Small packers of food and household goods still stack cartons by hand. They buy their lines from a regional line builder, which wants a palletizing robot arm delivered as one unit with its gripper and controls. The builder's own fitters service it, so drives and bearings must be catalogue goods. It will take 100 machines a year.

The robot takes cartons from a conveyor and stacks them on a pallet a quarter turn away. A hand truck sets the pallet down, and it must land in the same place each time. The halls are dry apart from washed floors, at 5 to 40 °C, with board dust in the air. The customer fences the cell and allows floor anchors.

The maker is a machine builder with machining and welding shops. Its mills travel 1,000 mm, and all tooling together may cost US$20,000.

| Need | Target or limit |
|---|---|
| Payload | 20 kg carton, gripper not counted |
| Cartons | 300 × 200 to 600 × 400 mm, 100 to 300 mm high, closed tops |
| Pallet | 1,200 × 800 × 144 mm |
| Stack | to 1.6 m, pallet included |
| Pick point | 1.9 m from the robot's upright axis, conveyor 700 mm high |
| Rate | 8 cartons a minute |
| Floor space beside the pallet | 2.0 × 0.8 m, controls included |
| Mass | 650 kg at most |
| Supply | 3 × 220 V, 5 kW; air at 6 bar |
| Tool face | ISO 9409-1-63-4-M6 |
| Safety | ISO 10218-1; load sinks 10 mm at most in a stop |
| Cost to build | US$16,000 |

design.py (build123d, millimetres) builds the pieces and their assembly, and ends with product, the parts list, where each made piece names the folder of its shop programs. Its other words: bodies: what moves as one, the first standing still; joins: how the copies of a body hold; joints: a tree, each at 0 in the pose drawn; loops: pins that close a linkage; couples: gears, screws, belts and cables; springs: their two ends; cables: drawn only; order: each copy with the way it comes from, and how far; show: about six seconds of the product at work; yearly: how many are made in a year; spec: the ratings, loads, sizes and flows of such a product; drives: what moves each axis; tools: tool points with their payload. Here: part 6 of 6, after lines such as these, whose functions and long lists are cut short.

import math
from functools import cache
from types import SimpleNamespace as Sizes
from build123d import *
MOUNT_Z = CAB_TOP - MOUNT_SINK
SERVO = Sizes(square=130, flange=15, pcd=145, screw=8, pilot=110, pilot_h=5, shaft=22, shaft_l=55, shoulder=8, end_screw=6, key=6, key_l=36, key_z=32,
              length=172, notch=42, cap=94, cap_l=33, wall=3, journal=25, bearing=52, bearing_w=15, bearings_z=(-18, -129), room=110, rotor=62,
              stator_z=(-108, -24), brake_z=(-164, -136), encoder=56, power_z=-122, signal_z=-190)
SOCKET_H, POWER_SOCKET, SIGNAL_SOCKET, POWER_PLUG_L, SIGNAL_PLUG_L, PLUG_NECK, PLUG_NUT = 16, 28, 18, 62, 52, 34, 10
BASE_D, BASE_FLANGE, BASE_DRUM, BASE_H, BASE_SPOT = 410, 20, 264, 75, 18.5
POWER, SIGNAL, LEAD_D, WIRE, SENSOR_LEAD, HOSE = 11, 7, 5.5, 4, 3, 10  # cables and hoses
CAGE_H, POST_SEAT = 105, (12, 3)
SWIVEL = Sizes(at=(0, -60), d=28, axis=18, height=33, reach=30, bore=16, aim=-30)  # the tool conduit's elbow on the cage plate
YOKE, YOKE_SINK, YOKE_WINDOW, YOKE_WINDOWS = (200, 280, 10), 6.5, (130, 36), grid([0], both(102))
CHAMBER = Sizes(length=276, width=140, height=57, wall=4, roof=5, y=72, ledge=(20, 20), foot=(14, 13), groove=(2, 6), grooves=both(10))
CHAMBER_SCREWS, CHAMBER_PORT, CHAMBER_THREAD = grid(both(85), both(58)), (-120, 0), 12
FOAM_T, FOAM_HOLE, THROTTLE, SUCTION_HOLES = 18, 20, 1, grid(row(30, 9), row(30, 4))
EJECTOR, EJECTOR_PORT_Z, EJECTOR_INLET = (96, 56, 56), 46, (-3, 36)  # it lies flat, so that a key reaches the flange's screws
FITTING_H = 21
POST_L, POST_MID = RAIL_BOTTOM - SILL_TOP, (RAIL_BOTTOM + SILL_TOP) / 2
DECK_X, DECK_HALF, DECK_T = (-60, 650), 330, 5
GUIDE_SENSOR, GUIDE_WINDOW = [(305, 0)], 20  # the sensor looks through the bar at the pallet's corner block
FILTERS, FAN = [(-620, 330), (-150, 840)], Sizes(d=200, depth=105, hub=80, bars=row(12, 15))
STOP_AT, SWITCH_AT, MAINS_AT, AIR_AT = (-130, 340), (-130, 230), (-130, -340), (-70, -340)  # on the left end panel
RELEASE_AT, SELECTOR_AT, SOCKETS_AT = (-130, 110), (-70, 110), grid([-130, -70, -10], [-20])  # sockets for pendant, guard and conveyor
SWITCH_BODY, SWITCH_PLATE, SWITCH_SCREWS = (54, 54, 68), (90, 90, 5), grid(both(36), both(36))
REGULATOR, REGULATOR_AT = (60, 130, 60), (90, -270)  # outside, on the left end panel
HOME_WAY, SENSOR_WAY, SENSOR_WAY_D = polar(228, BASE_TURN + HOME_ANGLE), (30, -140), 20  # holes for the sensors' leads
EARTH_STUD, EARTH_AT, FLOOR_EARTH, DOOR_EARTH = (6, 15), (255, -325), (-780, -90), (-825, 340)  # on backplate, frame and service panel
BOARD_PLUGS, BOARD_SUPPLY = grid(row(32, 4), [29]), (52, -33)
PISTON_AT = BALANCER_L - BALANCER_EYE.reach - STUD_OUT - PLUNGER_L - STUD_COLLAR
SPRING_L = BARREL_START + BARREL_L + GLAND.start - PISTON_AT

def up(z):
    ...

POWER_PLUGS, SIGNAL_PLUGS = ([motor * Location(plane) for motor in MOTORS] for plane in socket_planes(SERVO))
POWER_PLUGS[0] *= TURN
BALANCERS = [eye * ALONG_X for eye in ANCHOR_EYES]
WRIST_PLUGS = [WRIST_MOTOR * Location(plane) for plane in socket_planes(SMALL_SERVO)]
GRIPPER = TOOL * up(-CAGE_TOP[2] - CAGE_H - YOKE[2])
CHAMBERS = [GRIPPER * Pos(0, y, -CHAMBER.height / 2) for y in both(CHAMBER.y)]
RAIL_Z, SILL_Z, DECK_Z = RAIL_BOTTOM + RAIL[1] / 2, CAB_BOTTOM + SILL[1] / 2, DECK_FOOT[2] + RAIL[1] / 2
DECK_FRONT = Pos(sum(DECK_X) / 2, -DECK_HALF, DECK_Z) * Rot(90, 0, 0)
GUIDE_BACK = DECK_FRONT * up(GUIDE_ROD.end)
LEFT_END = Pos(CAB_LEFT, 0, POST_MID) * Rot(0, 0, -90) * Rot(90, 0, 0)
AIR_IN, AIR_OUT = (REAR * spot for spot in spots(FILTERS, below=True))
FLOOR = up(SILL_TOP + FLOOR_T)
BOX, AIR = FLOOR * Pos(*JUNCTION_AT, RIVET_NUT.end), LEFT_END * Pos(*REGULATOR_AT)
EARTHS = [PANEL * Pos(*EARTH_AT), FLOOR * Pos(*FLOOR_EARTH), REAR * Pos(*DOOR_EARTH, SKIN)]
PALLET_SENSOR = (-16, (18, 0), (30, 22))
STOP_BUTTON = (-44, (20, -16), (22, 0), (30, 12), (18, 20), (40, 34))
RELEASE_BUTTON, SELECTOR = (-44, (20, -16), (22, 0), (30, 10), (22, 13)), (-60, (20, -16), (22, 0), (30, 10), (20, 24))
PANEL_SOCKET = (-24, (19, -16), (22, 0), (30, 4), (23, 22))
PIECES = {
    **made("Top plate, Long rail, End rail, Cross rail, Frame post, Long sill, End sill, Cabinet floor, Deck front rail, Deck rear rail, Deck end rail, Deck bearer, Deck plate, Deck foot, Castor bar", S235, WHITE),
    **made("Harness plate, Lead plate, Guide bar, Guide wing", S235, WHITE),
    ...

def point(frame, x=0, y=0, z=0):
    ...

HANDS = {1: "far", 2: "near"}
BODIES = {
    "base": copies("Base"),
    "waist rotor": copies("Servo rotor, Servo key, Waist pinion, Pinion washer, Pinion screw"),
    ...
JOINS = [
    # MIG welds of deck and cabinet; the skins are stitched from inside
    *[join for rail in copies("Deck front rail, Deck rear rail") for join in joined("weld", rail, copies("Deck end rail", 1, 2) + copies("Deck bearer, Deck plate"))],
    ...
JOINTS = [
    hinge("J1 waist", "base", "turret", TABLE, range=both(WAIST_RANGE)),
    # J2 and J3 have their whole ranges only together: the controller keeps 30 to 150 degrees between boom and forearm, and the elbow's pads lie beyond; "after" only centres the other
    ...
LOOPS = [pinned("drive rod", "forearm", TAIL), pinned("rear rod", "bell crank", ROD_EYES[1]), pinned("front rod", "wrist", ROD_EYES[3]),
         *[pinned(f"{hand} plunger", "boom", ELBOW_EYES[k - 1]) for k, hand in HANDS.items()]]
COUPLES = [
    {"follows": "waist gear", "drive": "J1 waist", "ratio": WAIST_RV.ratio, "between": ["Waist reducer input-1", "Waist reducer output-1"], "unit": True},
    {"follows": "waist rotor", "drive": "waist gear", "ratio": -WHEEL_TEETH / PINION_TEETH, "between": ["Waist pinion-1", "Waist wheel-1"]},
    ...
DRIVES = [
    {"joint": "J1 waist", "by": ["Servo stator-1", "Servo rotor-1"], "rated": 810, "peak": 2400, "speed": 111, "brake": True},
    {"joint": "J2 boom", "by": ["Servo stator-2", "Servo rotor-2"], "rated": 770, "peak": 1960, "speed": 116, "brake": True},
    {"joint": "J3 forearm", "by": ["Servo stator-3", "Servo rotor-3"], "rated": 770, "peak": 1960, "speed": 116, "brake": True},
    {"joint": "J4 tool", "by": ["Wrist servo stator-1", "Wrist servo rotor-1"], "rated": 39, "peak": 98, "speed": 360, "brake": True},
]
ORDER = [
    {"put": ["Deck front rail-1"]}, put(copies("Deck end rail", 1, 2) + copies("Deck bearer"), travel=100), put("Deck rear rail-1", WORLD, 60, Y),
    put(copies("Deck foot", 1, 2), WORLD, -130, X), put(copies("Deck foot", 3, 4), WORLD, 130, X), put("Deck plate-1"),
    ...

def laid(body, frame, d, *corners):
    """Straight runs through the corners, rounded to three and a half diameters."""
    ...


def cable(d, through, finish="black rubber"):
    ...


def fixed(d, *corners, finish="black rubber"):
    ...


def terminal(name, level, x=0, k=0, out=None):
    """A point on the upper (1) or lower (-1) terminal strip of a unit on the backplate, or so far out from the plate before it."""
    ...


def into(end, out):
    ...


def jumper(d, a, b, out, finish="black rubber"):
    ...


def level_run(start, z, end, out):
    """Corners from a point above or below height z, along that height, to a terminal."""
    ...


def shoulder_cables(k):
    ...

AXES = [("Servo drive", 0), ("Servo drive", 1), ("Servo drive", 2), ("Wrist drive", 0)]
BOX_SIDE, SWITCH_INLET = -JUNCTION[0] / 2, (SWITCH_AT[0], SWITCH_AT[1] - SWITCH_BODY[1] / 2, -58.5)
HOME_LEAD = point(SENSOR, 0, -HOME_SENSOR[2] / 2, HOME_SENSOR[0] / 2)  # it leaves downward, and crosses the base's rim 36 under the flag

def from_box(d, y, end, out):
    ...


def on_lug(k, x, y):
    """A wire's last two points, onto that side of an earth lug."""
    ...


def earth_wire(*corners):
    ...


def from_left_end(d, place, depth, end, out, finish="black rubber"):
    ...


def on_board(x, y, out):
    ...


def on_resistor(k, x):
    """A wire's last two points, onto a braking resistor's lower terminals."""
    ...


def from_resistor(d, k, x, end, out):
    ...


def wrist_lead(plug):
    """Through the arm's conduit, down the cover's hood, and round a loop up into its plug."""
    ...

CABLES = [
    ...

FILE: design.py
    *[cable(d, laid("tool", GRIPPER * up(YOKE[2]), d, (x, SWIVEL.at[1], CAGE_H), (x, SWIVEL.at[1], EJECTOR_INLET[1]), (x, -EJECTOR[1] / 2 - 3, EJECTOR_INLET[1])), finish)
      for d, x, finish in ((8, EJECTOR_INLET[0], "#4a5260 plastic"), (WIRE, EJECTOR_INLET[0] + 8, "black rubber"))],
    *[wrist_lead(plug) for plug in WRIST_PLUGS],
    *[cable(HOSE, laid("tool", GRIPPER, HOSE, (-EJECTOR[0] / 2 - 6, 16 * s, YOKE[2] + EJECTOR_PORT_Z), (-55, 16 * s, YOKE[2] + EJECTOR_PORT_Z),
                       (CHAMBER_PORT[0], s * CHAMBER.y, YOKE[2] + EJECTOR_PORT_Z), (CHAMBER_PORT[0], s * CHAMBER.y, FITTING_H)), "#4a5260 plastic") for s in (-1, 1)],
    *shoulder_cables(1), *shoulder_cables(2),
    fixed(POWER, *[point(POWER_PLUGS[0], 0, PLUG_NECK + y, POWER_PLUG_L - 15) for y in (0, 18)], (*terminal("Servo drive", -1, -10, out=330)[:2], MOUNT_Z + SERVO.power_z), *into(("Servo drive", -1, -10), 330)),
    fixed(SIGNAL, point(SIGNAL_PLUGS[0], z=SIGNAL_PLUG_L), *level_run(point(SIGNAL_PLUGS[0], z=SIGNAL_PLUG_L + 28), 660, ("Servo drive", -1, 25), 330)),
    from_box(8, -30, ("Wrist drive", -1, -14), 225), from_box(SIGNAL, 0, ("Wrist drive", -1, 14), 240), from_box(SIGNAL, 30, ("Controller", -1, -35), 255),
    # mains
    cable(12, laid("base", LEFT_END, 12, (MAINS_AT[0], 6 - POST_MID, 200), (MAINS_AT[0], 6 - POST_MID, 75), (*MAINS_AT, 75), (*MAINS_AT, SWITCH_INLET[2]), SWITCH_INLET)),
    from_left_end(9, SWITCH_AT, SWITCH_BODY[2], ("Breaker", 1), 320),
    earth_wire(*[point(LEFT_END, SWITCH_INLET[0] + x, y, SWITCH_INLET[2]) for x, y in ((0, SWITCH_INLET[1]), (30, SWITCH_INLET[1] - 40), (30, EARTH_AT[1]))], *on_lug(1, 0, 1)),
    earth_wire(*on_lug(1, -1, 0)[::-1], *on_lug(2, 0, -1)), earth_wire(*on_lug(2, 0, 1)[::-1], point(EARTHS[1], 0, 200, 40), point(EARTHS[2], 0, 60, 200), *on_lug(3, 0, 1)),
    jumper(9, ("Breaker", -1), ("Mains filter", -1), 125), jumper(9, ("Mains filter", 1, -10), ("Contactor", 1, 10), 145), jumper(9, ("Contactor", -1), ("Contactor", 1, 0, 1), 145),
    jumper(9, ("Contactor", -1, 0, 1), ("Distribution block", -1), 145),
    *[jumper(8, ("Distribution block", 1, x), ("Servo drive", 1, -38 + 3 * k, k), 232) for k, x in enumerate((-30, -10, 10))],
    jumper(6, ("Distribution block", 1, 30), ("Wrist drive", 1, -14), 215), *[from_resistor(6, k, 0, ("Servo drive", -1, -37, k), 215 + 8 * k) for k in range(3)],
    # the drives' control supply, the encoders' batteries and the resistors' thermal switches
    jumper(6, ("Mains filter", 1, 3), ("Control breaker", -1), 175), jumper(5, ("Control breaker", 1), ("Wrist drive", 1, -7), 225, "red plastic"),
    *[jumper(5, (a, 1, -7, j), (b, 1, -22, k), 222, "red plastic") for (a, j), (b, k) in zip(AXES[1:], AXES)],
    *[jumper(SENSOR_LEAD, ("Encoder battery", 1, 0, n), (name, -1, 19, k), 240 + 5 * n) for n, (name, k) in enumerate(AXES)],
    *[from_resistor(SENSOR_LEAD, k, x, ("Safety relay", -1, -16 + k), 245 + 3 * k) for k, x in ((0, -18), (2, 18))],
    *[fixed(SENSOR_LEAD, *on_resistor(k, 18)[::-1], *on_resistor(k + 1, -18), finish="white silicone") for k in (0, 1)],
    # 24 V, stop circuit, fieldbus, brakes and sensors
    jumper(6, ("Mains filter", 1, 15), ("Power supply", -1), 160), jumper(WIRE, ("Power supply", 1, 10), ("Controller", -1, 30), 145, "blue plastic"),
    jumper(WIRE, ("Power supply", 1, -15), ("Safety relay", 1, 10), 145, "blue plastic"),
    *[jumper(WIRE, ("Safety relay", -1, 15 - 10 * k - 5 * n), ("Contactor", level, -18, k), 160 + 12 * k + 6 * n, "blue plastic") for k in (0, 1) for n, level in enumerate((1, -1))],  # coil, mirror contact
    *[jumper(WIRE, ("Safety relay", 1, -16 + k), end, 262 + 6 * k, "yellow plastic") for k, end in enumerate([("Servo drive", 1, -12, k) for k in range(3)] + [("Wrist drive", 1, 7)])],  # torque off
    *[from_left_end(6, SOCKETS_AT[k], -PANEL_SOCKET[0], end, 194 - SOCKETS_AT[k][0]) for k, end in ((0, ("Safety relay", 1, 5)), (0, ("Controller", -1, 40)), (1, ("Safety relay", 1, 15)), (2, ("Controller", -1, 18)))],
    from_left_end(WIRE, SOCKETS_AT[0], -PANEL_SOCKET[0], ("Safety relay", 1, -6), 316, "yellow plastic"),  # mode key
    from_left_end(WIRE, RELEASE_AT, -RELEASE_BUTTON[0], ("Power supply", 1, -3), 310),
    fixed(WIRE, *[point(LEFT_END, *place, z) for place, z in ((RELEASE_AT, RELEASE_BUTTON[0]), (RELEASE_AT, -80), (SELECTOR_AT, -80), (SELECTOR_AT, SELECTOR[0]))]),
    *[fixed(SENSOR_LEAD, *[point(LEFT_END, *SELECTOR_AT, z) for z in (SELECTOR[0], -250)], *on_board(x + 12.7, y, 200), finish="blue plastic") for x, y in BOARD_PLUGS],
    from_left_end(WIRE, STOP_AT, -STOP_BUTTON[0], ("Safety relay", 1, 0), 290),
    fixed(WIRE, *[point(AIR_IN, z=-FAN.depth - z) for z in (0, 40)], point(FLOOR, -700, 30, 30), *into(("Power supply", 1, 22), 190)),  # its slack lets the panel be set down
    jumper(WIRE, ("Safety relay", 1, -12), ("Controller", -1, 5), 190, "blue plastic"),
    jumper(WIRE, ("Controller", 1), ("Wrist drive", 1, 14), 212, "green plastic"), jumper(WIRE, ("Wrist drive", 1), ("Servo drive", 1, 30, 2), 250, "green plastic"),
    *[jumper(WIRE, ("Servo drive", 1, 10, k + 1), ("Servo drive", 1, 30, k), 250, "green plastic") for k in (0, 1)],
    fixed(WIRE, *into(("Safety relay", -1, -10), 145)[::-1], *on_board(*BOARD_SUPPLY, 145), finish="blue plastic"),
    *[fixed(5, *into(end, 212)[::-1], *on_board(*plug, 212), finish="grey plastic")
      for plug, end in zip(BOARD_PLUGS, [("Servo drive", -1, 8, k) for k in range(3)] + [("Wrist drive", -1)])],
    fixed(SENSOR_LEAD, HOME_LEAD, *[(*place, MOUNT_Z + BASE_FLANGE + 5) for place in (HOME_LEAD[:2], HOME_WAY)], (*HOME_WAY, 1050), (HOME_WAY[0], 185, 1050), (-250, 185, 1050),
          *level_run((-250, 185, 1050), 945, ("Controller", 1, 30), 150)[1:]),
    fixed(WIRE, *[point(GUIDE_BACK, GUIDE_SENSOR[0][0], y, z) for y, z in ((0, -PALLET_SENSOR[2][1]), (0, -45), (WIRE - DECK_Z, -70))], point(DECK_FRONT, 0, WIRE - DECK_Z, 60),
          point(DECK_FRONT, z=35), (sum(DECK_X) / 2, SENSOR_WAY[1], DECK_Z), *level_run((*SENSOR_WAY, DECK_Z), 195, ("Controller", -1, -20), 170)),
    # air
    fixed(8, *[point(AIR, x - REGULATOR[0] / 2, 0, 40) for x in (0, -40)], *[point(LEFT_END, *AIR_AT, z) for z in (65, 24)], finish="blue plastic"),
    fixed(8, *[point(LEFT_END, *AIR_AT, z) for z in (-15, -100)], *[point(BOX, BOX_SIDE - x, 45, 60) for x in (100, 0)], finish="blue plastic"),
]

product = {
    "name": "Four-axis palletizing robot, 20 kg",
    "yearly": 100,
    # It stands by itself only at rest: at work four M16 anchors hold the deck's feet, and the cell's fence guards the linkage; both left out
    "pieces": PIECES,
    "bodies": BODIES,
    "joins": JOINS,
    "joints": JOINTS,
    "loops": LOOPS,
    "couples": COUPLES,
    "drives": DRIVES,
    "springs": [{"copy": f"Balancer spring-{k}", "from": [f"{hand} plunger", point(BALANCERS[k - 1], z=PISTON_AT)], "to": [f"{hand} barrel", point(BALANCERS[k - 1], z=PISTON_AT + SPRING_L)]}
                for k, hand in HANDS.items()],
    "tools": [{"on": "Tool flange-1", "at": point(GRIPPER, z=-CHAMBER.height - FOAM_T), "payload_kg": 20}],  # at up to 0.5 g
    "cables": CABLES,
    "order": ORDER,
    "show": [{"move": {"J2 boom": 60, "J3 forearm": 55}, "seconds": 1},
             {"move": {"J1 waist": 105, "J2 boom": 72, "J3 forearm": 62, "J4 tool": -15}, "seconds": 1.3},
             {"move": {"J2 boom": 46, "J3 forearm": 22}, "seconds": 0.8},
             {"move": {"J2 boom": 75, "J3 forearm": 72}, "seconds": 0.8},
             {"move": {"J1 waist": 0, "J2 boom": 42, "J3 forearm": 50, "J4 tool": 180}, "seconds": 1.4},
             {"move": {"J2 boom": 0, "J3 forearm": 0}, "seconds": 1}],
    "spec": {"grams": 500000,
             "volts": 220, "watts": 5000,
             "flows": [{"of": "air", "bar": 0.6, "in": point(chamber, *SUCTION_HOLES[0], 2 - CHAMBER.height / 2 - FOAM_T), "out": point(chamber, *CHAMBER_PORT, CHAMBER.height / 2 + FITTING_H - 2)}
                       for chamber in CHAMBERS]},
}
